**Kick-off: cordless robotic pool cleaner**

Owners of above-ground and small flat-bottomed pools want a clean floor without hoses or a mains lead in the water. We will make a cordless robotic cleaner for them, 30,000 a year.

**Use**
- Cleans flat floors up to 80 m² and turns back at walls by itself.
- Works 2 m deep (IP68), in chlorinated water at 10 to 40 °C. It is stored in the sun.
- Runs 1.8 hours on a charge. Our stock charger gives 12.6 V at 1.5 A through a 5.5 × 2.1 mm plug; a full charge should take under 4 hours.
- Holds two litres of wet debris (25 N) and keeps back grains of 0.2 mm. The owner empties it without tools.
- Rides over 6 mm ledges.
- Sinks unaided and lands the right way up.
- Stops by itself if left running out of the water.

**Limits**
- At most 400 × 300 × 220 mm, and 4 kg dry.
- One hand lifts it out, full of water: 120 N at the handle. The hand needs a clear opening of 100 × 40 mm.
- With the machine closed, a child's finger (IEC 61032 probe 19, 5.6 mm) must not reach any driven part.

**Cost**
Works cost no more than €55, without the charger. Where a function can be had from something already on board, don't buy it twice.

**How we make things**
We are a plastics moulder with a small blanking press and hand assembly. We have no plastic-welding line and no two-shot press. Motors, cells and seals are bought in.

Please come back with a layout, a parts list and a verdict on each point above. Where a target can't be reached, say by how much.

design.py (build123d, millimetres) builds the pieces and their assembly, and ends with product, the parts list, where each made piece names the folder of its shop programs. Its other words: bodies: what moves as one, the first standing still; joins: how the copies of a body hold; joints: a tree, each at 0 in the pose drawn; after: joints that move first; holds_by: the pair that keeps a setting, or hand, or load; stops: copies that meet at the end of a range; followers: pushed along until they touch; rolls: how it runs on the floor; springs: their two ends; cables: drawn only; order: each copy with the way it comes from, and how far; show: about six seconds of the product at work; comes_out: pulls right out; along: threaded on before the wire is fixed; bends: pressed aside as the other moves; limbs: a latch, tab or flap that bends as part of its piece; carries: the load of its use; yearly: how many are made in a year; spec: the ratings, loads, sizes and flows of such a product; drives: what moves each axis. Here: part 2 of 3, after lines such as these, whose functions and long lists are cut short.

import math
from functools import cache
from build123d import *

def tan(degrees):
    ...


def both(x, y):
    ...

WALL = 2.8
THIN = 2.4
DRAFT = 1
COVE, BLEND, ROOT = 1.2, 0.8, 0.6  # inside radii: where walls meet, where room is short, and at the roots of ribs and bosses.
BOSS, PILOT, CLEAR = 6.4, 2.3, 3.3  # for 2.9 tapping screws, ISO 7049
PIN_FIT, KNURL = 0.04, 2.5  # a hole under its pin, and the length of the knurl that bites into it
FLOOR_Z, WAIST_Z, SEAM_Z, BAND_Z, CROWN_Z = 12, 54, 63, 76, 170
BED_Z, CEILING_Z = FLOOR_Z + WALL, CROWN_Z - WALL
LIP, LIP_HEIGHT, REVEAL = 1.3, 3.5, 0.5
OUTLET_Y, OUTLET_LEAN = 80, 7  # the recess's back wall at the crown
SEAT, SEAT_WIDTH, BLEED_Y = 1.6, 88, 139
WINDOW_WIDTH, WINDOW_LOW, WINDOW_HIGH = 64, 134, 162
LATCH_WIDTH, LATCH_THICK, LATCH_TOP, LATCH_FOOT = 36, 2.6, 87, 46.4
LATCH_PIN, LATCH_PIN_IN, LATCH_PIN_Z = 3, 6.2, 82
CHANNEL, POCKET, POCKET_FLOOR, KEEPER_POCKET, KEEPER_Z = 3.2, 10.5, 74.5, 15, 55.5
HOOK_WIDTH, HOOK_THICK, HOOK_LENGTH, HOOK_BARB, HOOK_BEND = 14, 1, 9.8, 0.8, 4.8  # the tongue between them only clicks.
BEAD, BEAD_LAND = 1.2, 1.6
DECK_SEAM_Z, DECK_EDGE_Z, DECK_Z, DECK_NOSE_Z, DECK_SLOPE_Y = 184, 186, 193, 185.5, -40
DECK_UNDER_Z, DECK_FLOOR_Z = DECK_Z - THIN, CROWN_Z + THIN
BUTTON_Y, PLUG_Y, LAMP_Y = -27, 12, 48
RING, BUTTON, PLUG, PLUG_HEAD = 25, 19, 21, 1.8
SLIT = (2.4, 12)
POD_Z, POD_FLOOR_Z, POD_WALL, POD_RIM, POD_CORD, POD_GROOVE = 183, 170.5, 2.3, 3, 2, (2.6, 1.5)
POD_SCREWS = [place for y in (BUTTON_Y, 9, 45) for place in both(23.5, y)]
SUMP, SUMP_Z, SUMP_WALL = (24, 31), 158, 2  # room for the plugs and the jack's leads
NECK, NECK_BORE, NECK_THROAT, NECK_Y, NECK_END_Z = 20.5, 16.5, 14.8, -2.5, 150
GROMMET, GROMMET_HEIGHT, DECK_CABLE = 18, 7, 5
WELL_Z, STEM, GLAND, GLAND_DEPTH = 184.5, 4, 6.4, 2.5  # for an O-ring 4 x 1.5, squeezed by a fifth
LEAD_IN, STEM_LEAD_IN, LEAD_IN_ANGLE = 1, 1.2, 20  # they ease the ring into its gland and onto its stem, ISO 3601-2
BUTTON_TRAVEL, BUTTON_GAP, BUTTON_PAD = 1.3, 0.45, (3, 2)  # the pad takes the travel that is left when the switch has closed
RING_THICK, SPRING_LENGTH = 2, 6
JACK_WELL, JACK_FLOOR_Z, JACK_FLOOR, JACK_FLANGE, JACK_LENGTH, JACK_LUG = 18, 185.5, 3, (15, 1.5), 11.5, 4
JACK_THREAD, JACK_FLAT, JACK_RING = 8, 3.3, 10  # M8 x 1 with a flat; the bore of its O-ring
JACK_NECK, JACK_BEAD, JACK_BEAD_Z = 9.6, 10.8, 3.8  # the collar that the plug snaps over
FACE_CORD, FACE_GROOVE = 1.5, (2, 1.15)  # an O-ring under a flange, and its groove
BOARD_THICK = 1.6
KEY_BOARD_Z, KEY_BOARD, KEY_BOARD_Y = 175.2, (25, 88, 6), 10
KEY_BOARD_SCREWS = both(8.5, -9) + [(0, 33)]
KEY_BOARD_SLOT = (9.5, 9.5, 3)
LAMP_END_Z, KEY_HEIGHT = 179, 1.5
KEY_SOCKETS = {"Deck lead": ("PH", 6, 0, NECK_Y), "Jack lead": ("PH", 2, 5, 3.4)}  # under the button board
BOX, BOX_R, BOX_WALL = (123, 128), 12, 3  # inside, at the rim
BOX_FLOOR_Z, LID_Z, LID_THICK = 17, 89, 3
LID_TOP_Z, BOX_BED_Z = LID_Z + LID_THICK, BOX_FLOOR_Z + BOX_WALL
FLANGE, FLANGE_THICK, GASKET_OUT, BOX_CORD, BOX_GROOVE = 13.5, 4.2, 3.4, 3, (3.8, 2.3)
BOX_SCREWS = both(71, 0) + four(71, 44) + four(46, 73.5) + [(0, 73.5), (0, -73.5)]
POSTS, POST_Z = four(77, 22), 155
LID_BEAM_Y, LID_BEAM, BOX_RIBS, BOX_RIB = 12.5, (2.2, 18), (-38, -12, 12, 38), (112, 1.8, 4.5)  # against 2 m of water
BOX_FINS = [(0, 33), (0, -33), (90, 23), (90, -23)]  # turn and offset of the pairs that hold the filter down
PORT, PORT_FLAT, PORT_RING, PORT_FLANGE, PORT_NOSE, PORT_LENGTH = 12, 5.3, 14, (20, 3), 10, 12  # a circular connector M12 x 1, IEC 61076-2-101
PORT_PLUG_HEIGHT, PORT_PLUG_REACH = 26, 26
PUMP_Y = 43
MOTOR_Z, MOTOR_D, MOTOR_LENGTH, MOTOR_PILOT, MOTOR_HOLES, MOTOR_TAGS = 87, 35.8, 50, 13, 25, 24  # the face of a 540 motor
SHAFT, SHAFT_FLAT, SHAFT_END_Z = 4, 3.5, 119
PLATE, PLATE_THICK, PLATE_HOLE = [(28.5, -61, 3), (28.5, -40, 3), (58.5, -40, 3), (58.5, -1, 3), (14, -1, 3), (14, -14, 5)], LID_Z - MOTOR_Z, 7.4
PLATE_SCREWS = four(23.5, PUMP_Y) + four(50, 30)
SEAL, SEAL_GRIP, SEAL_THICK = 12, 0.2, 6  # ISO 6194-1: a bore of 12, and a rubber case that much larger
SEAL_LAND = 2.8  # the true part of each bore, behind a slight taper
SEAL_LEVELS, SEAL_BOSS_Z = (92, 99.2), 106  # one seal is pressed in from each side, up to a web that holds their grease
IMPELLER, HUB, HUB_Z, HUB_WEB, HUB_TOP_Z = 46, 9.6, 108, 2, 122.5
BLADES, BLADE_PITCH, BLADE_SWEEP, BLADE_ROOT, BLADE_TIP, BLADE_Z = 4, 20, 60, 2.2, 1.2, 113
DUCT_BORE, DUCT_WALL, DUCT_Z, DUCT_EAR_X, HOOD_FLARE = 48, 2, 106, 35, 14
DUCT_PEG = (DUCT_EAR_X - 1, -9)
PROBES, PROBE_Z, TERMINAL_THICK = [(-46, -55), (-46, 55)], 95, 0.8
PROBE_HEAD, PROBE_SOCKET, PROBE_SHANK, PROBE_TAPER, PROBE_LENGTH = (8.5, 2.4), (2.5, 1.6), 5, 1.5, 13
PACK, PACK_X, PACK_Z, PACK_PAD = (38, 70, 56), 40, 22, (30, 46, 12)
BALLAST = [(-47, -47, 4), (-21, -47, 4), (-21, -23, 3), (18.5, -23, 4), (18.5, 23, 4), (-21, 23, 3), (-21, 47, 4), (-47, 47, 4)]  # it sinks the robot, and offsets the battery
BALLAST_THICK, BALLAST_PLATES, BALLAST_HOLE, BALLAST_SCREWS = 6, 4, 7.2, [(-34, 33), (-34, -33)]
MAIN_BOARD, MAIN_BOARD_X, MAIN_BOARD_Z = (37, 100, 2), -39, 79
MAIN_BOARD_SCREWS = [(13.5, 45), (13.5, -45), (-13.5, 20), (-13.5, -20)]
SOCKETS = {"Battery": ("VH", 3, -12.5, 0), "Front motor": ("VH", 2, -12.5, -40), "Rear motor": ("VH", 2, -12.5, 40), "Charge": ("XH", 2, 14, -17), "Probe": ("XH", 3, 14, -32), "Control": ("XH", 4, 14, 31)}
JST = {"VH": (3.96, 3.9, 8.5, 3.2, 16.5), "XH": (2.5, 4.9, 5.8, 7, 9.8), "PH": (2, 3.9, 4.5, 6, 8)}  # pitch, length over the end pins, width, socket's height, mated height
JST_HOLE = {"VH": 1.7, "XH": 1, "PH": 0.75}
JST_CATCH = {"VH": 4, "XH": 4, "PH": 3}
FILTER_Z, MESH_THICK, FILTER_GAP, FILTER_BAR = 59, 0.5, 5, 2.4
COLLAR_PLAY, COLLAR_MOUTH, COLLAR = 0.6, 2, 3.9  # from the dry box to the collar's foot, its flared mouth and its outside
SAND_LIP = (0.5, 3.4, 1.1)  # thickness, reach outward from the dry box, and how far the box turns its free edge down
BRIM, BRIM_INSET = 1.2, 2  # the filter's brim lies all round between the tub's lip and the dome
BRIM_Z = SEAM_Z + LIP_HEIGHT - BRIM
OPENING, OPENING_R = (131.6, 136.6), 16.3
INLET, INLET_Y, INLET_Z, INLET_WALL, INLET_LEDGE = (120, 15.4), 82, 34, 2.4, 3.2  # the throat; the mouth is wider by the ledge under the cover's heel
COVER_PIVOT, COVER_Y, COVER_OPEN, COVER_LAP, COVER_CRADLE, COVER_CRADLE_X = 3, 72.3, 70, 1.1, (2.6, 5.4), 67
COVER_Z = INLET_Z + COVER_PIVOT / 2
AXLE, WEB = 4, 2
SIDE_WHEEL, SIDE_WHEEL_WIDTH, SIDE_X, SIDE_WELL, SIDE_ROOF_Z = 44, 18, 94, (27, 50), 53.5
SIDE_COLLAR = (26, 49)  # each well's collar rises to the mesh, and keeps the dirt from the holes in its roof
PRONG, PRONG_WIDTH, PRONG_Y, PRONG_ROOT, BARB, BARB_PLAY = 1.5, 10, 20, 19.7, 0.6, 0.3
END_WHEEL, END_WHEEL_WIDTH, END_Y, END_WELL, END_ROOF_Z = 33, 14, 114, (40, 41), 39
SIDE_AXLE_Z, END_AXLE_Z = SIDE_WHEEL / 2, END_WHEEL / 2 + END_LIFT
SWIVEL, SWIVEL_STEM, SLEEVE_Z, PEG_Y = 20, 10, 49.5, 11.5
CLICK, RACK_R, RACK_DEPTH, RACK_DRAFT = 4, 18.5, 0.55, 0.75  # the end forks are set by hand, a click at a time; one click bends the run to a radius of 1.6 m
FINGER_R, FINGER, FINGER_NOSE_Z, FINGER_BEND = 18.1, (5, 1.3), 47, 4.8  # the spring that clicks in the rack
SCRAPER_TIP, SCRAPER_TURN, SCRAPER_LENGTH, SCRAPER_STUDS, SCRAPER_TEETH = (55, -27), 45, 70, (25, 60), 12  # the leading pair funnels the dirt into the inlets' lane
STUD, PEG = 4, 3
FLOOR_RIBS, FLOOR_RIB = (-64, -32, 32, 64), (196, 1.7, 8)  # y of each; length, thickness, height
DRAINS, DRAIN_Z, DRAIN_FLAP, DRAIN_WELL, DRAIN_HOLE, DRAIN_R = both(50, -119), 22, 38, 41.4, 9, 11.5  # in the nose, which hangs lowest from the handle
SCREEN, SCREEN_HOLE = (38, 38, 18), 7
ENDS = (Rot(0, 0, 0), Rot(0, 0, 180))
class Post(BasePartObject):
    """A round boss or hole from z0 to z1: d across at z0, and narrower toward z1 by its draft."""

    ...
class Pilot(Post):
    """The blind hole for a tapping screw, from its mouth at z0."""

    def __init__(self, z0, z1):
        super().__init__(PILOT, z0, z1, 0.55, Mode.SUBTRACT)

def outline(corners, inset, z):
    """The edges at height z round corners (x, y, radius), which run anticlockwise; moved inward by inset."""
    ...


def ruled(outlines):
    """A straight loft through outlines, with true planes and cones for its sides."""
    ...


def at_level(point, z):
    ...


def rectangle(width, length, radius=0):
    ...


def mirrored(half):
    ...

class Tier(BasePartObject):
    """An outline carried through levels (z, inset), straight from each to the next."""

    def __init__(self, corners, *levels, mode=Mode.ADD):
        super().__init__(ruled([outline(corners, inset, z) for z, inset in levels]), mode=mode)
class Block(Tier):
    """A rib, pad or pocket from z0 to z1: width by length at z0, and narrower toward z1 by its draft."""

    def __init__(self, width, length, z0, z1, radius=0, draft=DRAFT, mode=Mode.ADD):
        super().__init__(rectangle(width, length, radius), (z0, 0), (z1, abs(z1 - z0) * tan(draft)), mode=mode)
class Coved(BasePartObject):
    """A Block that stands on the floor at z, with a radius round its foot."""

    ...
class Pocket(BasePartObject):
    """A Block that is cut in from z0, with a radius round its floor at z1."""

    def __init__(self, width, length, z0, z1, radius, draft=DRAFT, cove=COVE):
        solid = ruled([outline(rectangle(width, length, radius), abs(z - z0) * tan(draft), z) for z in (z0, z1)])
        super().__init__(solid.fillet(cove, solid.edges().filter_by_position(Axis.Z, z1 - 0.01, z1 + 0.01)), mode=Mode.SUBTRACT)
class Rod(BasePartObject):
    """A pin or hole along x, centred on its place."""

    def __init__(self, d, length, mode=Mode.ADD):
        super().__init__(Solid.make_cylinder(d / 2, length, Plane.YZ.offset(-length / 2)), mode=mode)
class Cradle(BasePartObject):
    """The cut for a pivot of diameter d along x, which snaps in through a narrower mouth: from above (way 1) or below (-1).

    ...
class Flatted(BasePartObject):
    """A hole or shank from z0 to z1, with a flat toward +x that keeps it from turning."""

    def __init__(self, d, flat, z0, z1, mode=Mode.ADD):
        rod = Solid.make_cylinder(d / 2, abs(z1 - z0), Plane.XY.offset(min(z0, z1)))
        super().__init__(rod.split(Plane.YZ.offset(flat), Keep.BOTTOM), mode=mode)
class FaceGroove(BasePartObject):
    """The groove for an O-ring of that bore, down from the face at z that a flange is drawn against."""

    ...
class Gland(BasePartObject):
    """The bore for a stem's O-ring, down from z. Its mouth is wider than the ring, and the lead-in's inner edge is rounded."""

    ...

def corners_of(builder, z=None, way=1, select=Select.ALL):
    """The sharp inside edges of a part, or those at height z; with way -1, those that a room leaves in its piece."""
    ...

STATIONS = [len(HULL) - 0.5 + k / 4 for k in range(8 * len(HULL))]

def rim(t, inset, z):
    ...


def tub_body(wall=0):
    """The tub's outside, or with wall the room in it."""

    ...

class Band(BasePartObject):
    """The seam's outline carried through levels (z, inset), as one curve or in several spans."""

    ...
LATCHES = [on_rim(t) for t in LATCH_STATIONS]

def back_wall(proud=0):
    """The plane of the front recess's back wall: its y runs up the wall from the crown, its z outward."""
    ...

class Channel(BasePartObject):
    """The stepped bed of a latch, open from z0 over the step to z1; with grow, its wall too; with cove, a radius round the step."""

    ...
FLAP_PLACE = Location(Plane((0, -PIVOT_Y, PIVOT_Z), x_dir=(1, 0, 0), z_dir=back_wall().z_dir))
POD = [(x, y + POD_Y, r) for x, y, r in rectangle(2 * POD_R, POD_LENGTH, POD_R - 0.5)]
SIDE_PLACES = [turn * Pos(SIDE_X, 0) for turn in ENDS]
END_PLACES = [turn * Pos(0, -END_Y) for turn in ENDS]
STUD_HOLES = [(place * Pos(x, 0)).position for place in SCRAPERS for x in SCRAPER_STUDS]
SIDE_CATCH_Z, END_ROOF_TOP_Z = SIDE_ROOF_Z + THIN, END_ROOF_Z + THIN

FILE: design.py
def make_tub():
    low = FLOOR_Z - 1
    with BuildPart() as room:
        add(tub_body(WALL))
        with Locations(*DRAINS):
            Post(DRAIN_WELL + 2 * THIN, FLOOR_Z, DRAIN_Z + WALL, mode=Mode.SUBTRACT)
        fillet(corners_of(room, way=-1, select=Select.NEW), BLEND)
        with Locations(*LATCHES):
            Channel(SEAM_Z + 6, KEEPER_Z, low, KEEPER_POCKET, THIN)
        fillet(corners_of(room, way=-1).filter_by_position(Axis.Z, FLOOR_Z, BRIM_Z), BLEND)
        with Locations(*END_PLACES):
            Block(END_WELL[0] + 2 * THIN, END_WELL[1] + 2 * THIN, FLOOR_Z, END_ROOF_TOP_Z, 4, mode=Mode.SUBTRACT)
        fillet(corners_of(room, way=-1, select=Select.NEW), COVE)
        with Locations(*END_PLACES):
            Post(2 * (RACK_R + WALL), END_ROOF_Z, FILTER_Z, 0.55, mode=Mode.SUBTRACT)
        Coved(OPENING[0] + 5.2, OPENING[1] + 5.2, FLOOR_Z, FILTER_Z - SAND_LIP[0], OPENING_R + 2.6, BED_Z)
        with Locations(*SIDE_PLACES):
            Coved(SIDE_WELL[0] + 2 * THIN, SIDE_WELL[1] + 2 * THIN, FLOOR_Z, FILTER_Z, 3 + THIN, BED_Z)
        with Locations(*ENDS):
            add(chimney(), mode=Mode.SUBTRACT)
        fillet(corners_of(room, INLET_Z, -1).filter_by_position(Axis.Y, -INLET_Y, INLET_Y), COVE)
        with Locations(*[(0, y) for y in FLOOR_RIBS]):
            Coved(*FLOOR_RIB[:2], FLOOR_Z + 1.5, BED_Z + FLOOR_RIB[2], 0, BED_Z, cove=ROOT)
    with BuildPart() as tub:
        add(tub_body())
        Band((SEAM_Z, LIP + 0.3), (BRIM_Z, LIP + 0.35))
        with Locations(*LATCHES):
            Channel(SEAM_Z + 6, KEEPER_Z, low, KEEPER_POCKET, cove=BLEND)
        add(room.part, mode=Mode.SUBTRACT)
        with Locations(*LATCHES):
            with Locations((0, LATCH_THICK + HOOK_LENGTH - 0.2 - BEAD_LAND / 2)):
                Block(HOOK_WIDTH + 2, BEAD_LAND, KEEPER_Z - BEAD, KEEPER_Z, draft=-30)
        Block(*OPENING, FLOOR_Z, FILTER_Z + 1, OPENING_R, mode=Mode.SUBTRACT)
        with Locations(*ENDS):
            with Locations((0, -INLET_Y)):
                Block(*INLET, FLOOR_Z, INLET_Z, 2, 0.55, mode=Mode.SUBTRACT)
            with Locations((0, INLET_LEDGE / 2 - INLET_Y)):
                Pocket(INLET[0], INLET[1] + INLET_LEDGE, FLOOR_Z, INLET_Z - THIN, 2, 0.55)
        with Locations(*SIDE_PLACES):
            Pocket(*SIDE_WELL, FLOOR_Z, SIDE_ROOF_Z, 3)
            Pocket(*SIDE_COLLAR, FILTER_Z, SIDE_CATCH_Z, 2.6)
            with Locations((0, PRONG_Y - 1.25), (0, 1.25 - PRONG_Y)):
                Block(PRONG_WIDTH + 0.4, 3, SIDE_ROOF_Z, SIDE_CATCH_Z, draft=0, mode=Mode.SUBTRACT)
        with Locations(*END_PLACES):
            Pocket(*END_WELL, FLOOR_Z, END_ROOF_Z, 3, cove=BLEND)
            add(rack(), mode=Mode.SUBTRACT)
            Post(SWIVEL_STEM + 0.2, END_ROOF_Z, SLEEVE_Z, 0, mode=Mode.SUBTRACT)
        with Locations(*STUD_HOLES):
            Post(STUD, low, FLOOR_Z + WALL + 0.5, 0, mode=Mode.SUBTRACT)
        with Locations(*DRAINS):
            Post(DRAIN_WELL, low, DRAIN_Z, mode=Mode.SUBTRACT)
            fillet(corners_of(tub, DRAIN_Z), COVE)
            Post(STUD, DRAIN_Z, DRAIN_Z + WALL, 0, mode=Mode.SUBTRACT)
            with PolarLocations(DRAIN_R, 6):
                Post(DRAIN_HOLE, DRAIN_Z, DRAIN_Z + WALL, 0, mode=Mode.SUBTRACT)
    return tub.part


@cache
def chimney():
    """The wall round the front inlet, whose top is its cover's seat, with the cover's cradles."""
    with BuildPart() as part:
        with Locations((0, INLET_LEDGE / 2 - INLET_Y - 0.2)):
            Coved(INLET[0] + 2 * INLET_WALL - 0.4, INLET[1] + INLET_LEDGE + 2 * INLET_WALL, INLET_Z, FLOOR_Z, 2, BED_Z, -0.55, mode=Mode.ADD)
        with Locations(*both(COVER_CRADLE_X, -COVER_Y)):
            Block(*COVER_CRADLE, COVER_Z + 2.2, FLOOR_Z, draft=-0.55)
            with Locations((0, 0, COVER_Z)):
                Cradle(COVER_PIVOT, COVER_CRADLE[0] + 0.8, 1, 0.15, 0.6, 8)
        with Locations(*both(COVER_CRADLE_X - 3, -COVER_Y)):
            Block(5, 1.8, COVER_Z - 9, FLOOR_Z, draft=-0.55)
    return part.part


@cache
def rack():
    """The room in an end well's collar, with the rack's grooves, and two slots in the roof: one for the finger, one whose ends stop the fork's peg."""
    groove, play = RACK_DEPTH * math.sqrt(2), 0.25
    half = SWIVEL - math.degrees(play / PEG_Y)
    ends = [(Rot(0, 0, side * (SWIVEL + 1.5)) * Pos(side * FINGER[0] / 2, -r)).position for side, r in ((1, 25), (1, 10), (-1, 10), (-1, 25))]
    with BuildPart() as part:
        Post(2 * RACK_R, END_ROOF_Z, FILTER_Z, -RACK_DRAFT)
        with PolarLocations(RACK_R, 2 * SWIVEL // CLICK + 1, -90 - SWIVEL, 2 * SWIVEL, endpoint=True):
            with Locations(Rot(0, 0, 45)):
                Block(groove, groove, END_ROOF_Z, FILTER_Z, draft=-0.55)
        with BuildSketch(Plane.XY.offset(END_ROOF_Z)):
            Circle(RACK_R + 1)
            Polygon(*ends, align=None, mode=Mode.SUBTRACT)
            Circle(FINGER_R - FINGER[1] - 0.8)
            SlotArc(Edge.make_circle(PEG_Y, start_angle=90 - half, end_angle=90 + half), PEG + 2 * play, mode=Mode.SUBTRACT)
        extrude(amount=THIN, mode=Mode.SUBTRACT)
        Post(SWIVEL_STEM + 4.6, END_ROOF_Z, SLEEVE_Z, mode=Mode.SUBTRACT)
        fillet(corners_of(part, END_ROOF_TOP_Z, -1), BLEND)
    return part.part


def make_inlet_cover():
    """Its origin is on the pivots, and the plate lies toward -y."""
    reach, tab_y = INLET_Y + INLET[1] / 2 + COVER_LAP - COVER_Y, 12
    width = 2 * COVER_CRADLE_X - COVER_CRADLE[0] - 0.6
    gap = COVER_Y - (OPENING[1] / 2 + 2.6 - (48 - FLOOR_Z) * tan(DRAFT))
    tab = (tab_y * math.cos(math.radians(COVER_OPEN)) + gap) / math.sin(math.radians(COVER_OPEN))
    with BuildPart() as cover:
        with Locations((0, -reach / 2)):
            Block(width, reach, -COVER_PIVOT / 2, 0, draft=0)
        Rod(COVER_PIVOT, 2 * COVER_CRADLE_X + COVER_CRADLE[0])
        with Locations(*both(30, -tab_y - 0.6)):
            Block(16, 1.2, tab, 0, draft=-DRAFT)
    return cover.part


def wheel(d, width):
    """Rim, web, hub and ribs about z."""
    with BuildPart() as part:
        with BuildSketch(Plane.XZ):
            hub, rim_r, bore = AXLE / 2 + 2.3, d / 2 - 2.6, AXLE / 2 + 0.12
            section = Polygon((bore, 0), (d / 2, 0), (d / 2 - 0.2, width / 2 - 1.2), (d / 2 - 1.1, width / 2 - 0.3), (rim_r + 0.15, width / 2 - 0.3), (rim_r, WEB / 2), (hub + 0.15, WEB / 2), (hub, width / 2 + 0.2), (bore + 0.5, width / 2 + 0.2), (bore + 0.1, width / 2 - 0.2), align=None)
            fillet(section.vertices().group_by(Axis.Y)[1], COVE)
        revolve(axis=Axis.Z)
        with PolarLocations((hub + rim_r) / 2 + 0.2, 6):
            Block(rim_r - hub + 1.6, 1.4, 0, width / 2 - 1.5)
        fillet(corners_of(part), ROOT)
        mirror(about=Plane.XY)
    return part.part


def make_side_wheel():
    return wheel(SIDE_WHEEL, SIDE_WHEEL_WIDTH)


def make_end_wheel():
    return wheel(END_WHEEL, END_WHEEL_WIDTH)


def fork_top(axle):
    return 2 * axle + 4.5


def fork(axle, width, length):
    """Plate and cheeks round a wheel whose axle is at that height."""
    top, lean = fork_top(axle), (fork_top(axle) - axle) * tan(0.6)
    with BuildPart() as part:
        with BuildSketch(Plane.YZ):
            with Locations((0, axle)):
                Circle(6)
            Polygon((-5.6, axle - 2.1), (5.6, axle - 2.1), (length / 2 - 0.1, top - 3), (length / 2, top), (-length / 2, top), (0.1 - length / 2, top - 3), align=None)
        extrude(amount=width, both=True)
        Block(width + 6 + 2 * lean, 3 * length, top, 0, draft=0.6, mode=Mode.INTERSECT)
        Block(width + 1 - 2 * lean + 0.1, 3 * length, top - 3, 0, draft=-0.6, mode=Mode.SUBTRACT)
        with Locations((0, 0, axle)):
            Rod(AXLE - PIN_FIT, 2 * width, mode=Mode.SUBTRACT)
    return part.part


def make_side_fork():
    top, catch = fork_top(SIDE_AXLE_Z), SIDE_CATCH_Z + BARB_PLAY
    with BuildPart() as part:
        add(fork(SIDE_AXLE_Z, SIDE_WHEEL_WIDTH, 2 * PRONG_ROOT))
        with Locations(*both(9, 0)):
            Block(2, 30, top, SIDE_ROOF_Z)
        with BuildPart() as prongs:
            with BuildSketch(Plane.YZ):
                tip = PRONG_Y + 0.25 + BARB
                Polygon((PRONG_ROOT - PRONG, top), (PRONG_ROOT, top), (PRONG_Y + 0.1, catch), (tip, catch), (tip - 0.02, catch + 0.4), (PRONG_Y - 0.3, catch + 2.4), (PRONG_Y - PRONG + 0.1, catch + 2.4), align=None)
                mirror(about=Plane.YZ)
            extrude(amount=PRONG_WIDTH / 2, both=True)
            Block(PRONG_WIDTH, 60, top, catch + 3, mode=Mode.INTERSECT)
    return part.part


def make_end_fork():
    top, catch = fork_top(END_AXLE_Z), SLEEVE_Z + BARB_PLAY
    with BuildPart() as part:
        add(fork(END_AXLE_Z, END_WHEEL_WIDTH, 28))
        Post(SWIVEL_STEM + 7, top, END_ROOF_Z, 0)
        with BuildPart() as stem:
            Post(SWIVEL_STEM, END_ROOF_Z, catch, 0)
            Post(SWIVEL_STEM + 0.2 + 2 * BARB, catch, catch + 4, 18)
            Block(20, 6.4, END_ROOF_Z, catch + 4, draft=0.5, mode=Mode.INTERSECT)
            Block(5.6, 20, END_ROOF_Z, catch + 4, draft=-DRAFT, mode=Mode.SUBTRACT)
        with Locations((0, PEG_Y)):
            Post(PEG, top, END_ROOF_TOP_Z + 0.5, 0.5)
        with Locations((0, 2.5 - FINGER_R)):
            Block(FINGER[0], 5, top, top - 3)
        with BuildPart() as finger:
            face, tip = FINGER_R + 0.1, FINGER_NOSE_Z + 2.5
            with BuildSketch(Plane.YZ):
                Polygon((-FINGER_R, top), (FINGER[1] - FINGER_R, top), (1.05 - face, tip), (-face, tip), (-face, FINGER_NOSE_Z), align=None)
            extrude(amount=FINGER[0] / 2, both=True)
            Block(FINGER[0], 60, top, tip, draft=0.55, mode=Mode.INTERSECT)
            with BuildSketch(Plane.XY.offset(FINGER_NOSE_Z)):  # its nose fills a groove
                apex = RACK_R + RACK_DEPTH + (FINGER_NOSE_Z - END_ROOF_Z) * tan(RACK_DRAFT) + 0.02
                Polygon((face - apex, -face), (-0.15, 0.15 - apex), (0.15, 0.15 - apex), (apex - face, -face), align=None)
            extrude(amount=tip - FINGER_NOSE_Z)
    return part.part


class Stud(BasePartObject):
    """A rubber stud that is pulled through the tub's floor, whose underside is at z = 0."""

    def __init__(self):
        points = [(0, 0), (STUD / 2 - 0.1, 0), (STUD / 2 - 0.1, WALL), (STUD / 2 + 0.7, WALL), (STUD / 2 + 0.7, WALL + 0.5), (1, WALL + 3), (0, WALL + 3)]
        super().__init__(Solid.revolve(Face(Wire.make_polygon([(r, 0, z) for r, z in points])), 360, Axis.Z))


def make_scraper():
    """A comb along +x from its inner end. Its thin teeth brush the floor, and trail with 0.25 N of drag in all."""
    back = FLOOR_Z - 2
    with BuildPart() as part:
        with BuildSketch(Plane.YZ):
            Polygon((-0.42, 0), (0.42, 0), (0.52, back), (4.5, back), (4.5, FLOOR_Z), (-4.5, FLOOR_Z), (-4.5, back), (-0.52, back), align=None)
        extrude(amount=SCRAPER_LENGTH)
        with Locations((SCRAPER_LENGTH / 2, 0)):
            with GridLocations(SCRAPER_LENGTH / SCRAPER_TEETH, 1, SCRAPER_TEETH - 1, 1):
                Block(1.3, 3, 0, back - 0.5, mode=Mode.SUBTRACT)
        with Locations(*[(x, 0, FLOOR_Z) for x in SCRAPER_STUDS]):
            Stud()
    return part.part


def make_drain_flap():
    """An umbrella valve: suction shuts it, and the water's weight opens it when the robot is lifted out."""
    with BuildPart() as part:
        Post(DRAIN_FLAP, 0, -1.2, 15)
        Stud()
    return part.part


def make_drain_screen():
    """A patch of the filter's mesh, which keeps the sand in the tub while it drains."""
    with BuildPart() as screen:
        Block(*SCREEN[:2], 0, MESH_THICK, SCREEN[2], 0)
        Post(SCREEN_HOLE, 0, MESH_THICK, 0, mode=Mode.SUBTRACT)
    return screen.part


class Notches(BasePartObject):
    """The room that the latches' beds take from the filter."""

    def __init__(self, z0, z1, grow, draft):
        half = LATCH_WIDTH / 2 + THIN + 1.2 + grow
        corners = mirrored([(half, -10, 0), (half, CHANNEL + THIN + 0.8 + grow, 3 + grow)])
        notch = ruled([outline(corners, 0, z0), outline(corners, (z1 - z0) * tan(draft), z1)])
        super().__init__(Compound([place * notch for place in LATCHES]), mode=Mode.SUBTRACT)


def box_outside(z, gap=0):
    """The dry box's outline at height z."""
    grow = BOX_WALL + gap - (LID_Z - z) * tan(DRAFT)
    return rectangle(BOX[0] + 2 * grow, BOX[1] + 2 * grow, BOX_R + grow)


SPOKES = [(0, 0, 90), (0, 0, 0), (0, 48, 0), (0, -48, 0), (0, 122, 0), (0, -122, 0), (48, 0, 90), (-48, 0, 90)]  # x, y, direction


MESH_TOP_Z = FILTER_Z + MESH_THICK
FRAME_BRIM, FRAME_SPANS = BRIM_Z - MESH_TOP_Z, 8


def make_filter_frame():
    """Its origin is on the mesh."""
    low, top, lean = 0, FRAME_BRIM + BRIM, FRAME_BRIM * tan(2)
    with BuildPart() as frame:
        Band((low, FILTER_GAP), (FRAME_BRIM, FILTER_GAP - lean), spans=FRAME_SPANS)
        Notches(low, FRAME_BRIM, 0, 2)
        with BuildPart():
            Band((FRAME_BRIM, BRIM_INSET), (top, BRIM_INSET + 0.05), spans=FRAME_SPANS)
            Notches(FRAME_BRIM, top, -2.8, -2)
        with BuildPart(mode=Mode.SUBTRACT):
            Band((low, FILTER_GAP + FILTER_BAR), (top, FILTER_GAP + FILTER_BAR - lean), spans=FRAME_SPANS)
            Notches(low, top, FILTER_BAR, 2)
        with BuildPart():
            with Locations(*[Location((x, y), turn) for x, y, turn in SPOKES]):
                Block(400, FILTER_BAR, low, top, draft=2)
            Tier([(*tuple(rim(t, FILTER_GAP + 1, 0))[:2], 0) for t in STATIONS], (low, 0), (top, 0), mode=Mode.INTERSECT)
            Notches(low, top, 1.3, 0)
            with Locations(*SIDE_PLACES):  # rings that press the mesh on the wheel wells' collars
                Block(SIDE_COLLAR[0] + 2 * FILTER_BAR, SIDE_COLLAR[1] + 2 * FILTER_BAR, low, top, 2.6 + FILTER_BAR, 2)
                Block(*SIDE_COLLAR, low, top, 2.6, -2, mode=Mode.SUBTRACT)
            with Locations(*END_PLACES):
                Post(2 * (RACK_R + FILTER_BAR), low, top, 2)
                Post(2 * RACK_R, low, top, -2, mode=Mode.SUBTRACT)
            Tier(box_outside(MESH_TOP_Z), (low, -COLLAR), (top, lean - COLLAR))
            Tier(box_outside(MESH_TOP_Z), (low, -COLLAR_PLAY), (top, -COLLAR_MOUTH), mode=Mode.SUBTRACT)
    return frame.part


def make_filter_mesh():
    """Woven nylon with openings of 180 um, drawn as a plain sheet."""
    with BuildPart() as mesh:
        Band((-MESH_THICK, FILTER_GAP), (0, FILTER_GAP))
        Notches(-MESH_THICK, 0, 0, 0)
        Tier(box_outside(MESH_TOP_Z, COLLAR_PLAY), (-MESH_THICK, 0), (0, 0), mode=Mode.SUBTRACT)
    return mesh.part


def make_sand_lip():
    """A ring on the wall round the tub's opening, under the mesh. It is cut flat, 0.5 tight all round, and drawn as the dry box bends it."""
    thick, reach, fall = SAND_LIP
    touch = -0.42  # the top of its contact with the box
    edge = box_outside(FILTER_Z - thick + touch)
    with BuildPart() as lip:
        Tier(edge, (0, -reach), (thick, -reach))
        Tier(edge, (-fall, -0.1), (0, -1))
        Tier(edge, (-fall - 1, 0), (touch, 0), (thick, -0.77), mode=Mode.SUBTRACT)
    return lip.part


# ---------------------------------------------------------------- controls under the deck


def turned(*points):
    """A solid of revolution about z through the points (r, z)."""
    with BuildPart() as part:
        with BuildSketch(Plane.XZ):
            Polygon(*points, align=None)
        revolve(axis=Axis.Z)
    return part.part


def cord(corners, inset, d):
    """A seal of round cord along an outline, about z = 0."""
    with BuildPart() as part:
        path = Wire(outline(corners, inset, 0))
        with BuildSketch(Plane(path @ 0, z_dir=path % 0)):
            Circle(d / 2)
        sweep(path=path)
    return part.part


class Groove(BasePartObject):
    """A seal's groove (width, depth) along an outline, down from z."""

    def __init__(self, corners, inset, z, groove):
        half, low = groove[0] / 2, z - groove[1]
        ring = [ruled([outline(corners, inset + way * half, level) for level in (low, z)]) for way in (-1, 1)]
        super().__init__(ring[0] - ring[1], mode=Mode.SUBTRACT)


def make_control_pod():
    rim_z, floor = POD_Z - POD_RIM, POD_FLOOR_Z + 2
    with BuildPart() as pod:
        Tier(POD, (POD_FLOOR_Z, 0.3), (rim_z, 0))
        fillet(pod.edges().group_by(Axis.Z)[0], COVE + SUMP_WALL)
        Tier(POD, (rim_z, -2.4), (POD_Z, -2.5))
        Block(*SUMP, POD_FLOOR_Z, SUMP_Z, 5)
        fillet(corners_of(pod), COVE)
        with Locations((0, NECK_Y)):
            Post(NECK, SUMP_Z, NECK_END_Z)
        fillet(corners_of(pod, SUMP_Z), COVE)
        with Locations(*[(math.copysign(abs(x) - 1.5, x), y) for x, y in POD_SCREWS]):
            Block(11, 8, POD_Z, rim_z, 3.5, 2)
        with BuildPart(mode=Mode.SUBTRACT) as room:
            Tier(POD, (floor, POD_WALL + 0.2), (POD_Z, POD_WALL))
            Block(*[size - 2 * SUMP_WALL for size in SUMP], floor, SUMP_Z + SUMP_WALL, 5 - SUMP_WALL)
            fillet(corners_of(room), COVE + SUMP_WALL)
            fillet(corners_of(room, floor, -1) + corners_of(room, SUMP_Z + SUMP_WALL, -1), COVE)
        Groove(POD, 0, POD_Z, POD_GROOVE)
        with Locations((0, NECK_Y)):
            Post(NECK_BORE, SUMP_Z, NECK_END_Z, -0.55, mode=Mode.SUBTRACT)
            Post(NECK_BORE + 1.2, NECK_END_Z, NECK_END_Z + 1.2, 30, mode=Mode.SUBTRACT)
            Post(NECK_THROAT, SUMP_Z, SUMP_Z + SUMP_WALL, 0, mode=Mode.SUBTRACT)
        with Locations(*POD_SCREWS):
            Post(CLEAR, rim_z, POD_Z, 0, mode=Mode.SUBTRACT)
    return pod.part


def make_neck_grommet():
    """Squeezed into the neck, it grips the deck cable and seals the pod."""
    r, bore = GROMMET / 2, DECK_CABLE / 2
    return turned((bore, 0), (r, 0), (r, GROMMET_HEIGHT - 1.6), (r - 1.1, GROMMET_HEIGHT), (bore, GROMMET_HEIGHT))


def make_pod_gasket():
    return cord(POD, 0, POD_CORD)


SPRING_Z = WELL_Z + 0.8  # on its washer
BUTTON_UNDER_Z, RING_Z = SPRING_Z + SPRING_LENGTH, DECK_Z - RING_THICK
KEY_Z = KEY_BOARD_Z + BOARD_THICK
STEM_TIP_Z = KEY_Z + KEY_HEIGHT + BUTTON_GAP + BUTTON_PAD[1]


def make_button():
    r, skirt, gland = BUTTON / 2, WELL_Z + BUTTON_TRAVEL, WELL_Z - GLAND_DEPTH
    return turned(
        (0, STEM_TIP_Z), (STEM / 2 - STEM_LEAD_IN * tan(LEAD_IN_ANGLE), STEM_TIP_Z), (STEM / 2, STEM_TIP_Z + STEM_LEAD_IN), (STEM / 2, gland + 2.8), (STEM / 2 + 0.06, BUTTON_UNDER_Z), (r - 1.2, BUTTON_UNDER_Z),
        (r - 1.05, skirt), (r + 1.15, skirt), (r + 1.3, RING_Z), (r, RING_Z), (r, DECK_Z + 0.1), (r - 0.4, DECK_Z + 0.5), (r - 1.6, DECK_Z + 0.5), (r - 2, DECK_Z + 0.2), (0, DECK_Z + 0.2),
    )


def make_button_ring():
    inner, outer = BUTTON / 2 + 0.2, RING / 2
    return turned((inner, RING_Z), (outer - 0.3, RING_Z), (outer, RING_Z + 0.3), (outer, DECK_Z), (outer - 0.6, DECK_Z + 0.6), (inner + 0.6, DECK_Z + 0.6), (inner, DECK_Z))


SPRING, SPRING_WIRE, SPRING_COILS, SPRING_FREE = 8, 0.7, 3, 8.6


def make_button_spring():
    return washer(SPRING - 2 * SPRING_WIRE, SPRING, SPRING_LENGTH)


def make_charge_plug():
    """Its skirt snaps over the bead of the jack's collar, seals there, and lets trapped air out past its lip."""
    r, skirt, top = PLUG / 2, JACK_FLANGE[0] / 2 - 0.3, DECK_Z + PLUG_HEAD
    foot, bead = JACK_FLOOR_Z + JACK_FLANGE[1] + 0.3, JACK_FLOOR_Z + JACK_BEAD_Z
    lip, groove = JACK_NECK / 2 - 0.25, JACK_BEAD / 2 - 0.2
    return turned(
        (0, DECK_Z - 1.2), (groove - 0.6, DECK_Z - 1.2), (groove, bead + 1.2), (groove, bead), (lip, bead - 0.5), (lip, foot + 0.6), (lip + 0.7, foot), (skirt, foot),
        (skirt + 0.1, DECK_Z), (r, DECK_Z), (r, top - 0.5), (r - 0.5, top), (0, top),
    )


def make_light_pipe():
    flange = DECK_UNDER_Z - 1.4
    with BuildPart() as pipe:
        Block(*SLIT, DECK_UNDER_Z, DECK_Z, 0.95, 0)
        Block(SLIT[0] + 4, SLIT[1] + 4, DECK_UNDER_Z, flange, 2, 2)
        Tier(rectangle(SLIT[0] + 0.4, SLIT[1] - 2, 0.8), (flange, 0), (LAMP_END_Z, 0.2))
    return pipe.part


def make_button_board():
    with BuildPart() as board:
        with BuildSketch():
            with Locations((0, KEY_BOARD_Y)):
                RectangleRounded(*KEY_BOARD)
            with Locations((0, PLUG_Y)):
                RectangleRounded(*KEY_BOARD_SLOT, mode=Mode.SUBTRACT)
            with Locations(*KEY_BOARD_SCREWS):
                Circle(1.6, mode=Mode.SUBTRACT)
            for series, ways, x, y in KEY_SOCKETS.values():
                with Locations((x, y)):
                    with GridLocations(JST[series][0], 1, ways, 1):
                        Circle(JST_HOLE[series] / 2, mode=Mode.SUBTRACT)
        extrude(amount=BOARD_THICK)
    return board.part


# ---------------------------------------------------------------- dry box and pumps


BOX_INSIDE = rectangle(*BOX, BOX_R)
PUMPS = [turn * Pos(0, -PUMP_Y) for turn in ENDS]
MOTORS = {"Front motor": Pos(0, -PUMP_Y, MOTOR_Z), "Rear motor": Pos(0, PUMP_Y, MOTOR_Z)}  # both with the plus tag toward -y, so that they turn the same way
MOTOR_SCREWS = [(0, side * MOTOR_HOLES / 2) for side in (1, -1)]
PACK_TOP_Z = PACK_Z + PACK[2]
BALLAST_TOP_Z = BOX_BED_Z + BALLAST_PLATES * BALLAST_THICK
MAIN_BOARD_PLACE = Location((MAIN_BOARD_X, 0, MAIN_BOARD_Z), (0, 180, 0))  # its parts hang downward
MAIN_BOARD_BOSSES = [(MAIN_BOARD_X - x, y) for x, y in MAIN_BOARD_SCREWS]
PLATE_HOLES = [
    (MOTOR_PILOT + 0.2, [(0, -PUMP_Y)]),
    (CLEAR, [(x, y - PUMP_Y) for x, y in MOTOR_SCREWS] + [(x, y) for x, y in PLATE_SCREWS if y < 0]),
    (PLATE_HOLE, both(*MAIN_BOARD_BOSSES[-1])),
]


def make_dry_box():
    lean, flange_z = (LID_Z - BOX_FLOOR_Z) * tan(DRAFT), LID_Z - FLANGE_THICK
    with BuildPart() as box:
        Tier(BOX_INSIDE, (BOX_FLOOR_Z, lean - BOX_WALL), (LID_Z, -BOX_WALL))
        fillet(box.edges().group_by(Axis.Z)[0], BOX_WALL + 1)
        Tier(BOX_INSIDE, (flange_z, 0.1 - FLANGE), (LID_Z, -FLANGE))
        with Locations(*[end * Rot(0, 0, turn) * Pos(BOX[turn // 90] / 2 + BOX_WALL, along) for end in ENDS for turn, along in BOX_FINS]):
            Block(2 * COLLAR, 2.2, flange_z, BRIM_Z + BRIM + 0.1, draft=0.55)
        with BuildPart(mode=Mode.SUBTRACT) as room:
            Tier(BOX_INSIDE, (BOX_BED_Z, (LID_Z - BOX_BED_Z) * tan(DRAFT)), (LID_Z, 0))
            fillet(room.edges().group_by(Axis.Z)[0], 1)
        Groove(BOX_INSIDE, -GASKET_OUT, LID_Z, BOX_GROOVE)
        with Locations(*BOX_SCREWS):
            Post(CLEAR, flange_z, LID_Z, 0, mode=Mode.SUBTRACT)
        with Locations(*POSTS):  # the driver's way to the post screws, so that the box stays shut when the unit is let down
            Post(9, LID_Z, flange_z, -DRAFT, mode=Mode.SUBTRACT)
        with Locations(*[Rot(0, 0, turn) * Pos(0, y) for turn in (0, 90) for y in BOX_RIBS]):
            Block(*BOX_RIB[:2], BOX_FLOOR_Z, BOX_FLOOR_Z - BOX_RIB[2])
        Post(4.4, BOX_FLOOR_Z, BOX_FLOOR_Z - BOX_RIB[2])  # the sprue's foot
        with Locations((PACK_X - PACK[0] / 2 - 1.2, 0)):  # the battery's cradle
            Block(2, 44, BOX_BED_Z, BOX_BED_Z + 16)
        with Locations(*[(PACK_X, y) for y in (-26, 0, 26)]):
            Block(PACK[0] - 12, 2, BOX_BED_Z, PACK_Z)
        with Locations((PACK_X + 4, PACK[1] / 2 + 1.2), (PACK_X + 4, -PACK[1] / 2 - 1.2)):
            Block(36, 2, BOX_BED_Z, BOX_BED_Z + 16)
        with Locations(*[(PACK_X + PACK[0] / 2 + 1.5, y) for y in (-20, 20)]):
            Block(2.6, 2, BOX_BED_Z, BOX_BED_Z + 30, draft=0.5)
        with Locations(*BALLAST_SCREWS):
            Post(BOSS + 0.4, BOX_BED_Z, BALLAST_TOP_Z - 0.8)
            Pilot(BALLAST_TOP_Z - 0.8, BALLAST_TOP_Z - 11)
            Post(3, BOX_FLOOR_Z, BALLAST_TOP_Z - 11 - BOX_WALL, mode=Mode.SUBTRACT)
        back, side = BALLAST[0][0] - 0.3, BALLAST[-1][1] + 0.3  # ribs from the walls take the ballast's knocks
        with Locations(*[((back - BOX[0] / 2) / 2, y) for y in (-20, 20)]):
            Block(BOX[0] / 2 + back, 2, BOX_BED_Z, BALLAST_TOP_Z, draft=0.5)
        with Locations(*[(x, math.copysign(side + BOX[1] / 2, y) / 2) for x, y in BALLAST_SCREWS]):
            Block(2, BOX[1] / 2 - side, BOX_BED_Z, BALLAST_TOP_Z, draft=0.5)
    return box.part


def make_box_gasket():
    return cord(BOX_INSIDE, -GASKET_OUT, BOX_CORD)

def make_box_lid():
    with BuildPart() as lid:
        with BuildSketch(Plane.XY.offset(LID_Z)):
            RectangleRounded(BOX[0] + 2 * FLANGE, BOX[1] + 2 * FLANGE, BOX_R + FLANGE)
            with Locations(*POSTS):
                Circle(8.5)
        extrude(amount=LID_THICK)
        with Locations((0, LID_BEAM_Y), (0, -LID_BEAM_Y)):  # beams that keep the shafts upright in their ducts
            Block(2 * BOX_SCREWS[0][0], LID_BEAM[0], LID_TOP_Z, LID_TOP_Z + LID_BEAM[1])
        with Locations(*POSTS):
            Post(11, POST_Z + 1.5, LID_TOP_Z, -DRAFT)
        with Locations(*PROBES):
            Post(GLAND + 4.6, LID_TOP_Z, PROBE_Z, 3)
        fillet(corners_of(lid, LID_TOP_Z), COVE)
        with Locations(*PUMPS):
            Post(SEAL + 5.4, LID_TOP_Z, SEAL_BOSS_Z)
            with Locations(*MOTOR_SCREWS):
                Post(10.4, LID_TOP_Z, LID_TOP_Z + 2.4)
        with Locations((0, PUMP_Y), (0, -PUMP_Y)):
            Block(2 * BOX_SCREWS[0][0] - 10, 1.8, LID_TOP_Z, LID_TOP_Z + 5)
        with Locations(*BOX_SCREWS):
            Post(BOSS, LID_TOP_Z, LID_TOP_Z + 8.5)
        with Locations(*PLATE_SCREWS):
            Post(BOSS, LID_TOP_Z, LID_TOP_Z + 7)
        rib = BOX_SCREWS[-2][1] - 5 - PUMP_Y
        with Locations((0, PUMP_Y + rib / 2), (0, -PUMP_Y - rib / 2)):
            Block(1.8, rib, LID_TOP_Z, LID_TOP_Z + 5)
        fillet(corners_of(lid, LID_TOP_Z), ROOT)
        with Locations((0, (PUMP_Y + LID_BEAM_Y) / 2), (0, -(PUMP_Y + LID_BEAM_Y) / 2)):
            Block(1.8, PUMP_Y - LID_BEAM_Y, LID_TOP_Z, LID_TOP_Z + 5)
        with BuildPart():  # the lip that finds the box
            Tier(BOX_INSIDE, (LID_Z, 0.2), (LID_Z - 3, 0.6))
            Tier(BOX_INSIDE, (LID_Z, 2.2), (LID_Z - 3, 2), mode=Mode.SUBTRACT)
        with Locations(*BOX_SCREWS):
            Pilot(LID_Z, LID_TOP_Z + 6.6)
        with Locations(*POSTS):
            Post(BOSS + 0.3, POST_Z, POST_Z + 1.5, -10, mode=Mode.SUBTRACT)
            Post(6.8, POST_Z - THIN, LID_Z, -DRAFT, mode=Mode.SUBTRACT)
            Post(CLEAR, POST_Z, POST_Z - THIN, 0, mode=Mode.SUBTRACT)
        Flatted(PORT + 0.2, PORT_FLAT + 0.1, LID_Z, LID_TOP_Z, Mode.SUBTRACT)
        FaceGroove(PORT_RING, LID_TOP_Z)
        with Locations(*PUMPS):
            with Locations(*MOTOR_SCREWS):  # blind pockets for their heads
                Post(6.4, LID_Z, LID_Z + 2.8, mode=Mode.SUBTRACT)
            seat, pilot, web, (dry, wet) = SEAL / 2, MOTOR_PILOT / 2 + 0.05, SHAFT / 2 + 1, SEAL_LEVELS
            add(turned(
                (0, LID_Z), (pilot + 0.3, LID_Z), (pilot + 0.02, LID_Z + 0.6), (pilot, dry - 0.4), (seat + 0.03, dry + 0.4), (seat, dry + SEAL_THICK - SEAL_LAND), (seat, dry + SEAL_THICK), (web, dry + SEAL_THICK),
                (web, wet), (seat, wet), (seat, wet + SEAL_LAND), (seat + 0.03, SEAL_BOSS_Z - 1), (seat + 0.4, SEAL_BOSS_Z), (0, SEAL_BOSS_Z),
            ), mode=Mode.SUBTRACT)
        with Locations(*PLATE_SCREWS):
            Pilot(LID_Z, LID_TOP_Z + 5.2)
        with Locations(*MAIN_BOARD_BOSSES):
            Post(BOSS - 0.4, MAIN_BOARD_Z, LID_Z, -DRAFT)
            Pilot(MAIN_BOARD_Z, LID_Z - 0.6)
        with Locations(*PROBES):
            Gland(PROBE_Z)
            Post(STEM + 0.2, LID_Z, PROBE_Z, 0, mode=Mode.SUBTRACT)
    return lid.part


def make_motor_plate():
    with BuildPart() as plate:
        Tier(mirrored(PLATE), (0, 0), (PLATE_THICK, 0))
        for d, places in PLATE_HOLES:
            with Locations(*places):
                Post(d, 0, PLATE_THICK, 0, mode=Mode.SUBTRACT)
    return plate.part


BLADE_RISE = BLADE_PITCH * BLADE_SWEEP / 360


def ramps(r):
    """The line round an impeller at radius r: up each blade, and down across the gap to the next."""
    turns = [(k * 360 / BLADES, sweep) for k in range(BLADES) for sweep in (-BLADE_SWEEP, 360 / BLADES - BLADE_SWEEP)]
    return [Rot(0, 0, start) * Edge.make_helix(BLADE_RISE * 360 / abs(sweep), BLADE_RISE, r, (0, 0, BLADE_Z), lefthand=sweep < 0) for start, sweep in turns]


def hub():
    """Widest along the blades' roots, and drafted from there to both ends."""
    faces = []
    for z in (HUB_Z, HUB_TOP_Z):
        arcs = [Edge.make_three_point_arc(*(at_level(line @ u, 0) * (1 - 0.6 / HUB) + (0, 0, z) for u in (0, 0.5, 1))) for line in ramps(HUB / 2)]
        faces += [Face(Wire(arcs)), *map(Face.make_surface_from_curves, arcs, ramps(HUB / 2))]
    return Solid(Shell(faces))


def make_impeller():
    """Left-handed: it lifts the water when it turns anticlockwise, seen from above, and the drag tightens its screw."""
    root, tip = HUB / 2 - 0.8, IMPELLER / 2
    with BuildPart() as blade:
        with BuildSketch(Plane.XZ):
            with Locations((0, BLADE_Z)):
                Polygon((root, -BLADE_ROOT / 2), (tip, -BLADE_TIP / 2), (tip, BLADE_TIP / 2), (root, BLADE_ROOT / 2), align=None)
        sweep(path=ramps(tip)[0], is_frenet=True)
    with BuildPart() as impeller:
        add(hub())
        with PolarLocations(0, BLADES):
            add(blade.part)
        with BuildPart(mode=Mode.SUBTRACT):
            Post(SHAFT + 0.08, SHAFT_END_Z, HUB_Z, -0.55)
            with Locations((SHAFT_FLAT - SHAFT / 2 + 1.04, 0)):
                Block(2, SHAFT, SHAFT_END_Z, HUB_Z, draft=0.55, mode=Mode.SUBTRACT)
            Post(SHAFT + 1, HUB_Z, HUB_Z + 1.2, 45)
        Post(2.2, SHAFT_END_Z, HUB_TOP_Z, 0, mode=Mode.SUBTRACT)
        Post(4.4, SHAFT_END_Z + HUB_WEB, HUB_TOP_Z, -3, mode=Mode.SUBTRACT)
    return impeller.part


MOUTH = Plane(back_wall(SEAT - THIN - 0.2).origin + (0, PUMP_Y, 0), x_dir=(1, 0, 0), z_dir=back_wall().z_dir)  # the plane at which a duct meets the dome
SHELF_Z = WINDOW_LOW - DUCT_WALL


def mouth(z):
    return MOUTH.origin.Y - (MOUTH.origin.Z - z) * tan(OUTLET_LEAN), z


def make_pump_duct():
    """A barrel round the impeller, and a hood that turns the jet toward -y; the dome is its roof."""
    r, reach = DUCT_BORE / 2 + DUCT_WALL, 50
    apex, lean = r / math.sin(math.radians(HOOD_FLARE)), (CEILING_Z - SHELF_Z) * tan(DRAFT)
    hood = mirrored([((apex + reach) * tan(HOOD_FLARE), -reach, 0), (0, apex, r)])
    with BuildPart() as duct:
        Tier(hood, (SHELF_Z, 0), (CEILING_Z, -lean))
        Post(2 * r, SHELF_Z, DUCT_Z, 0.5)
        with Locations(*both(DUCT_EAR_X - 3, DUCT_PEG[1] / 2)):
            Block(15, 18, CEILING_Z, CEILING_Z - THIN, 3, 2)
        Tier(hood, (WINDOW_LOW, DUCT_WALL), (CEILING_Z, DUCT_WALL - lean), mode=Mode.SUBTRACT)
        Post(DUCT_BORE, WINDOW_LOW, DUCT_Z, 0.5, mode=Mode.SUBTRACT)
        Post(DUCT_BORE + 1.8, DUCT_Z, DUCT_Z + 3, 30, mode=Mode.SUBTRACT)
        split(bisect_by=MOUTH, keep=Keep.BOTTOM)
        split(bisect_by=Plane((0, *mouth(CEILING_Z - COVE)), z_dir=(0, -1, 1)), keep=Keep.BOTTOM)  # clears the dome's inside radius
        with Locations(*both(*DUCT_PEG)):
            Post(PEG, CEILING_Z, CROWN_Z - 0.4, 3)
        with Locations(*both(DUCT_EAR_X, 0)):
            Post(CLEAR, CEILING_Z, CEILING_Z - THIN, 0, mode=Mode.SUBTRACT)
    return duct.part


def make_electrode():
    """Its origin is under the head; the tail has an M3 thread."""
    (d, high), r = PROBE_HEAD, STEM / 2
    with BuildPart() as part:
        add(turned((0, high), (d / 2 - 0.4, high), (d / 2, high - 0.4), (d / 2, 0), (r, 0), (r, PROBE_TAPER - PROBE_SHANK), (1.5, -PROBE_SHANK), (1.5, -PROBE_LENGTH), (0, -PROBE_LENGTH)))
        with BuildSketch(Plane.XY.offset(high)):
            RegularPolygon(PROBE_SOCKET[0] / 2, 6, major_radius=False)
        extrude(amount=-PROBE_SOCKET[1], mode=Mode.SUBTRACT)
    return part.part


def make_ballast_plate():
    with BuildPart() as plate:
        Tier(BALLAST, (0, 0), (BALLAST_THICK, 0))
        with Locations(*BALLAST_SCREWS):
            Post(BALLAST_HOLE, 0, BALLAST_THICK, 0, mode=Mode.SUBTRACT)
    return plate.part


def make_battery_pad():
    with BuildPart() as pad:
        Block(*PACK_PAD[:2], 0, PACK_PAD[2], 3, 0)
    return pad.part


def make_main_board():
    with BuildPart() as board:
        with BuildSketch():
            RectangleRounded(*MAIN_BOARD)
            with Locations(*MAIN_BOARD_SCREWS):
                Circle(1.6, mode=Mode.SUBTRACT)
            for series, ways, x, y in SOCKETS.values():
                with Locations((x, y)):
                    with GridLocations(1, JST[series][0], 1, ways):
                        Circle(JST_HOLE[series] / 2, mode=Mode.SUBTRACT)
        extrude(amount=BOARD_THICK)
    return board.part


# ---------------------------------------------------------------- bought parts


def washer(bore, d, thick):
    return turned((bore / 2, 0), (d / 2, 0), (d / 2, thick), (bore / 2, thick))


def o_ring(bore, section):
    with BuildPart() as part:
        Torus((bore + section) / 2, section / 2)
    return part.part


def pin(d, length):
    """A pin with a straight knurl at the end that goes in last. The crests stand 0.15 proud, and are drawn at the plain diameter"""
    with BuildPart() as part:
        add(turned((0, 0), (d * 0.4, 0), (d / 2, d / 10), (d / 2, length - d / 10), (d * 0.4, length), (0, length)))
        with BuildSketch(Plane.XY.offset(length)):
            with PolarLocations(d / 2 + 0.05, 12):
                Rectangle(0.3, 0.3, rotation=45)
        extrude(amount=-KNURL, mode=Mode.SUBTRACT)
    return part.part


def bumper(d, high):
    return turned((0, 0), (0, -high), (d * 0.42, -high), (d / 2, 0))


def nut(thread, flats, thick):
    with BuildPart() as part:
        with BuildSketch():
            RegularPolygon(flats / 2, 6, major_radius=False)
            Circle(thread / 2, mode=Mode.SUBTRACT)
        extrude(amount=thick)
    return part.part


def lock_nut():
    """ISO 10511 M3"""
    return nut(3, 5.5, 2.4) + turned((1.5, 2.4), (2.6, 2.4), (2.2, 4), (1.5, 4))


def pan_screw(d, length, head, high, point=0):
    """ISO 7045, or with a point ISO 7049; cross recess."""
    tip = [(0.3, -length), (d / 2, point - length)] if point else [(d * 0.38, -length), (d / 2, d * 0.12 - length)]
    with BuildPart() as part:
        add(turned((0, -length), *tip, (d / 2, 0), (head / 2, 0), (head / 2, high * 0.5), (head * 0.43, high * 0.8), (head * 0.3, high), (0, high)))
        with Locations(Rot(0, 0, 0), Rot(0, 0, 90)):
            Tier(rectangle(head * 0.5, d * 0.2), (high * 0.35, 0), (high, 0), mode=Mode.SUBTRACT)
    return part.part


def motor_stator():
    """The can of a 540 motor, its face on z = 0. Plus on the marked tag, at -y, turns it anticlockwise, seen from the shaft's end."""
    r, back, bore = MOTOR_D / 2, -MOTOR_LENGTH, SHAFT / 2 + 0.03
    with BuildPart() as part:
        add(turned(
            (bore, 4.5), (MOTOR_PILOT / 2 - 0.5, 4.5), (MOTOR_PILOT / 2, 4), (MOTOR_PILOT / 2, 0), (r - 1, 0), (r, -1), (r, back), (6, back), (5.5, back - 4), (bore, back - 4),
            (bore, back + 2), (12.2, back + 2), (12.2, -7), (5, -7), (5, -2), (bore, -2),
        ))
        with Locations(*MOTOR_SCREWS):
            Post(3, 0, -5.5, 0, mode=Mode.SUBTRACT)
        with Locations((0, MOTOR_TAGS / 2), (0, -MOTOR_TAGS / 2)):
            Block(4.8, 0.6, back, back - 6, draft=0)
    return part.part


def motor_rotor():
    """Armature, commutator and a stainless shaft with a flat and a tapped end."""
    r, back, end = SHAFT / 2, -MOTOR_LENGTH, SHAFT_END_Z - MOTOR_Z
    with BuildPart() as part:
        add(turned(
            (0, back - 4.5), (r, back - 4.5), (r, back + 2.1), (4.5, back + 2.1), (4.5, back + 12), (11.7, back + 14), (11.7, -8), (4, -8), (4, -2.1), (r, -2.1), (r, end - 0.4), (r - 0.4, end), (1, end), (1, end - 8), (0, end - 8),
        ))
        with Locations((SHAFT_FLAT - r + 1, 0)):
            Block(2, SHAFT, end, HUB_Z - MOTOR_Z - 1, draft=0, mode=Mode.SUBTRACT)
    return part.part


def shaft_seal():
    """A spring-loaded lip seal; its open side faces +z, the water."""
    r, lip = (SEAL + SEAL_GRIP) / 2, SHAFT / 2
    return turned((lip + 0.4, 0), (r - 0.3, 0), (r, 0.4), (r, SEAL_THICK - 0.6), (r - 0.3, SEAL_THICK), (r - 1.3, SEAL_THICK), (r - 1.3, 1.6), (lip + 1.4, 1.6), (lip + 1.2, 5), (lip + 0.3, 5), (lip - 0.15, 4), (lip + 0.4, 2))


def battery_pack():
    """Six 18650 cells along y, two across and three high, in a shrunk sleeve."""
    with BuildPart() as part:
        with BuildSketch(Plane.XZ):
            with Locations((0, PACK[2] / 2)):
                RectangleRounded(PACK[0], PACK[2], 9)
        extrude(amount=PACK[1] / 2, both=True)
    return part.part


def charge_jack():
    """DC 5.5 x 2.1, potted behind its contacts; its origin is under the flange."""
    (flange, thick), neck, bead, back = JACK_FLANGE, JACK_NECK / 2, JACK_BEAD / 2, -JACK_LENGTH
    with BuildPart() as part:
        add(turned((0, 0), (flange / 2, 0), (flange / 2, thick), (neck, thick), (neck, JACK_BEAD_Z - 0.4), (bead, JACK_BEAD_Z), (bead, JACK_BEAD_Z + 0.8), (neck - 0.2, JACK_BEAD_Z + 2), (0, JACK_BEAD_Z + 2)))
        Flatted(JACK_THREAD, JACK_FLAT, 0, back + 3)
        Post(6.4, back + 3, back, 0)
        with Locations(*both(1.5, 0)):
            Block(0.5, 2, back, back - JACK_LUG, draft=0)
        add(turned((1, -3.5), (2.85, -3.5), (2.85, JACK_BEAD_Z + 2), (0, JACK_BEAD_Z + 2), (0, JACK_BEAD_Z), (1, JACK_BEAD_Z)), mode=Mode.SUBTRACT)
    return part.part


def lid_socket():
    """A potted panel socket; its origin is under the flange."""
    with BuildPart() as part:
        Post(PORT_FLANGE[0], 0, PORT_FLANGE[1], 0)
        Post(PORT, PORT_FLANGE[1], PORT_FLANGE[1] + PORT_NOSE, 0)
        Flatted(PORT, PORT_FLAT, 0, -PORT_LENGTH)
    return part.part


def lid_plug():
    """Coupling nut and moulded elbow, in its socket's coordinates; the cable leaves toward +x."""
    mouth, face = PORT_FLANGE[1] + 2, PORT_FLANGE[1] + PORT_NOSE
    with BuildPart() as part:
        Post(PORT + 3, mouth, face + 4, 0)
        Post(PORT, face + 4, PORT_PLUG_HEIGHT + PORT / 2, 0)
        with Locations((PORT_PLUG_REACH / 2, 0, PORT_PLUG_HEIGHT)):
            Rod(PORT - 2, PORT_PLUG_REACH)
        Post(PORT, mouth, face, 0, mode=Mode.SUBTRACT)
    return part.part


def ring_terminal():
    """Its barrel points along +x."""
    with BuildPart() as part:
        add(washer(3.2, 6, TERMINAL_THICK))
        with Locations((4.5, 0)):
            Block(5, 2.6, 0, TERMINAL_THICK, draft=0)
        with Locations((8, 0, TERMINAL_THICK - 1.4)):
            Rod(2.6, 5)
    return part.part


def key_case():
    with BuildPart() as part:
        Block(5.2, 5.2, 0, 0.8, 1, 0)
        Post(2.1, 0.3, 0.8, 0, mode=Mode.SUBTRACT)
    return part.part


def key_plunger():
    return turned((0, 0.6), (1, 0.6), (1, KEY_HEIGHT), (0, KEY_HEIGHT))


def jst_size(series, ways):
    pitch, ends, width = JST[series][:3]
    return width, pitch * (ways - 1) + ends


def jst_socket(series, ways):
    """Its row of pins runs along y; the wall on -x keys the plug and has the window for its catch."""
    (width, length), high = jst_size(series, ways), JST[series][3]
    with BuildPart() as part:
        Block(width, length, 0, high, draft=0)
        if series != "VH":
            Block(width - 1.6, length - 1.6, 2, high, draft=0, mode=Mode.SUBTRACT)
        else:
            with Locations((0.4 - width / 2, 0)):
                Block(0.8, length - 2.6, high, 9.4, draft=0)
            with GridLocations(1, JST[series][0], 1, ways):
                Block(1.14, 1.14, high, 10.9, draft=0)
        with GridLocations(1, JST[series][0], 1, ways):
            Post(JST_HOLE[series] - 0.2, 0, -3.4, 0)
        with Locations((-width / 2, 0)):
            Block(1.6, 2.4, JST_CATCH[series], JST_CATCH[series] + 2, draft=0, mode=Mode.SUBTRACT)
    return part.part


def jst_plug(series, ways):
    (width, length), high, mated = jst_size(series, ways), *JST[series][3:]
    with BuildPart() as part:
        if series != "VH":
            Block(width - 1.7, length - 1.7, 2, mated, draft=0)
            Block(width - 1, length - 0.2, mated - 1.2, mated, draft=0)
        else:
            with Locations((0.425, 0)):
                Block(width - 0.85, length, high, mated, draft=0)
            with GridLocations(1, JST[series][0], 1, ways):
                Block(1.2, 1.2, high, 11.5, draft=0, mode=Mode.SUBTRACT)
        with BuildSketch(Plane.XZ):
            with Locations((0.85 - width / 2, JST_CATCH[series] + 0.2)):
                Polygon((0.2, 0), (0.2, 1.7), (-0.4, 1.7), (-0.4, 1.2), align=None)
        extrude(amount=1, both=True)
    return part.part


# ---------------------------------------------------------------- assembly


ALONG_X, UPWARD = Rot(0, 90, 0), Rot(180, 0, 0)
LATCH_PLACES = [place * Pos(0, LATCH_PIN_IN, LATCH_PIN_Z) for place in LATCHES]
FLAP_PLACES = [turn * FLAP_PLACE for turn in ENDS]
COVER_PLACES = [turn * Pos(0, -COVER_Y, COVER_Z) for turn in ENDS]
SIDE_HUBS = [place * Pos(0, 0, SIDE_AXLE_Z) for place in SIDE_PLACES]
END_HUBS = [place * Pos(0, 0, END_AXLE_Z) for place in END_PLACES]
SOCKET_PLACES = {name: MAIN_BOARD_PLACE * Pos(x, y, BOARD_THICK) for name, (_, _, x, y) in SOCKETS.items()}
SOCKET_PLACES |= {name: Pos(x, y, KEY_BOARD_Z) * UPWARD * Rot(0, 0, 90) for name, (_, _, x, y) in KEY_SOCKETS.items()}
FACE_RING_Z = FACE_CORD / 2 - FACE_GROOVE[1]


def from_below(places, z):
    return [Pos(x, y, z) * UPWARD for x, y in places]
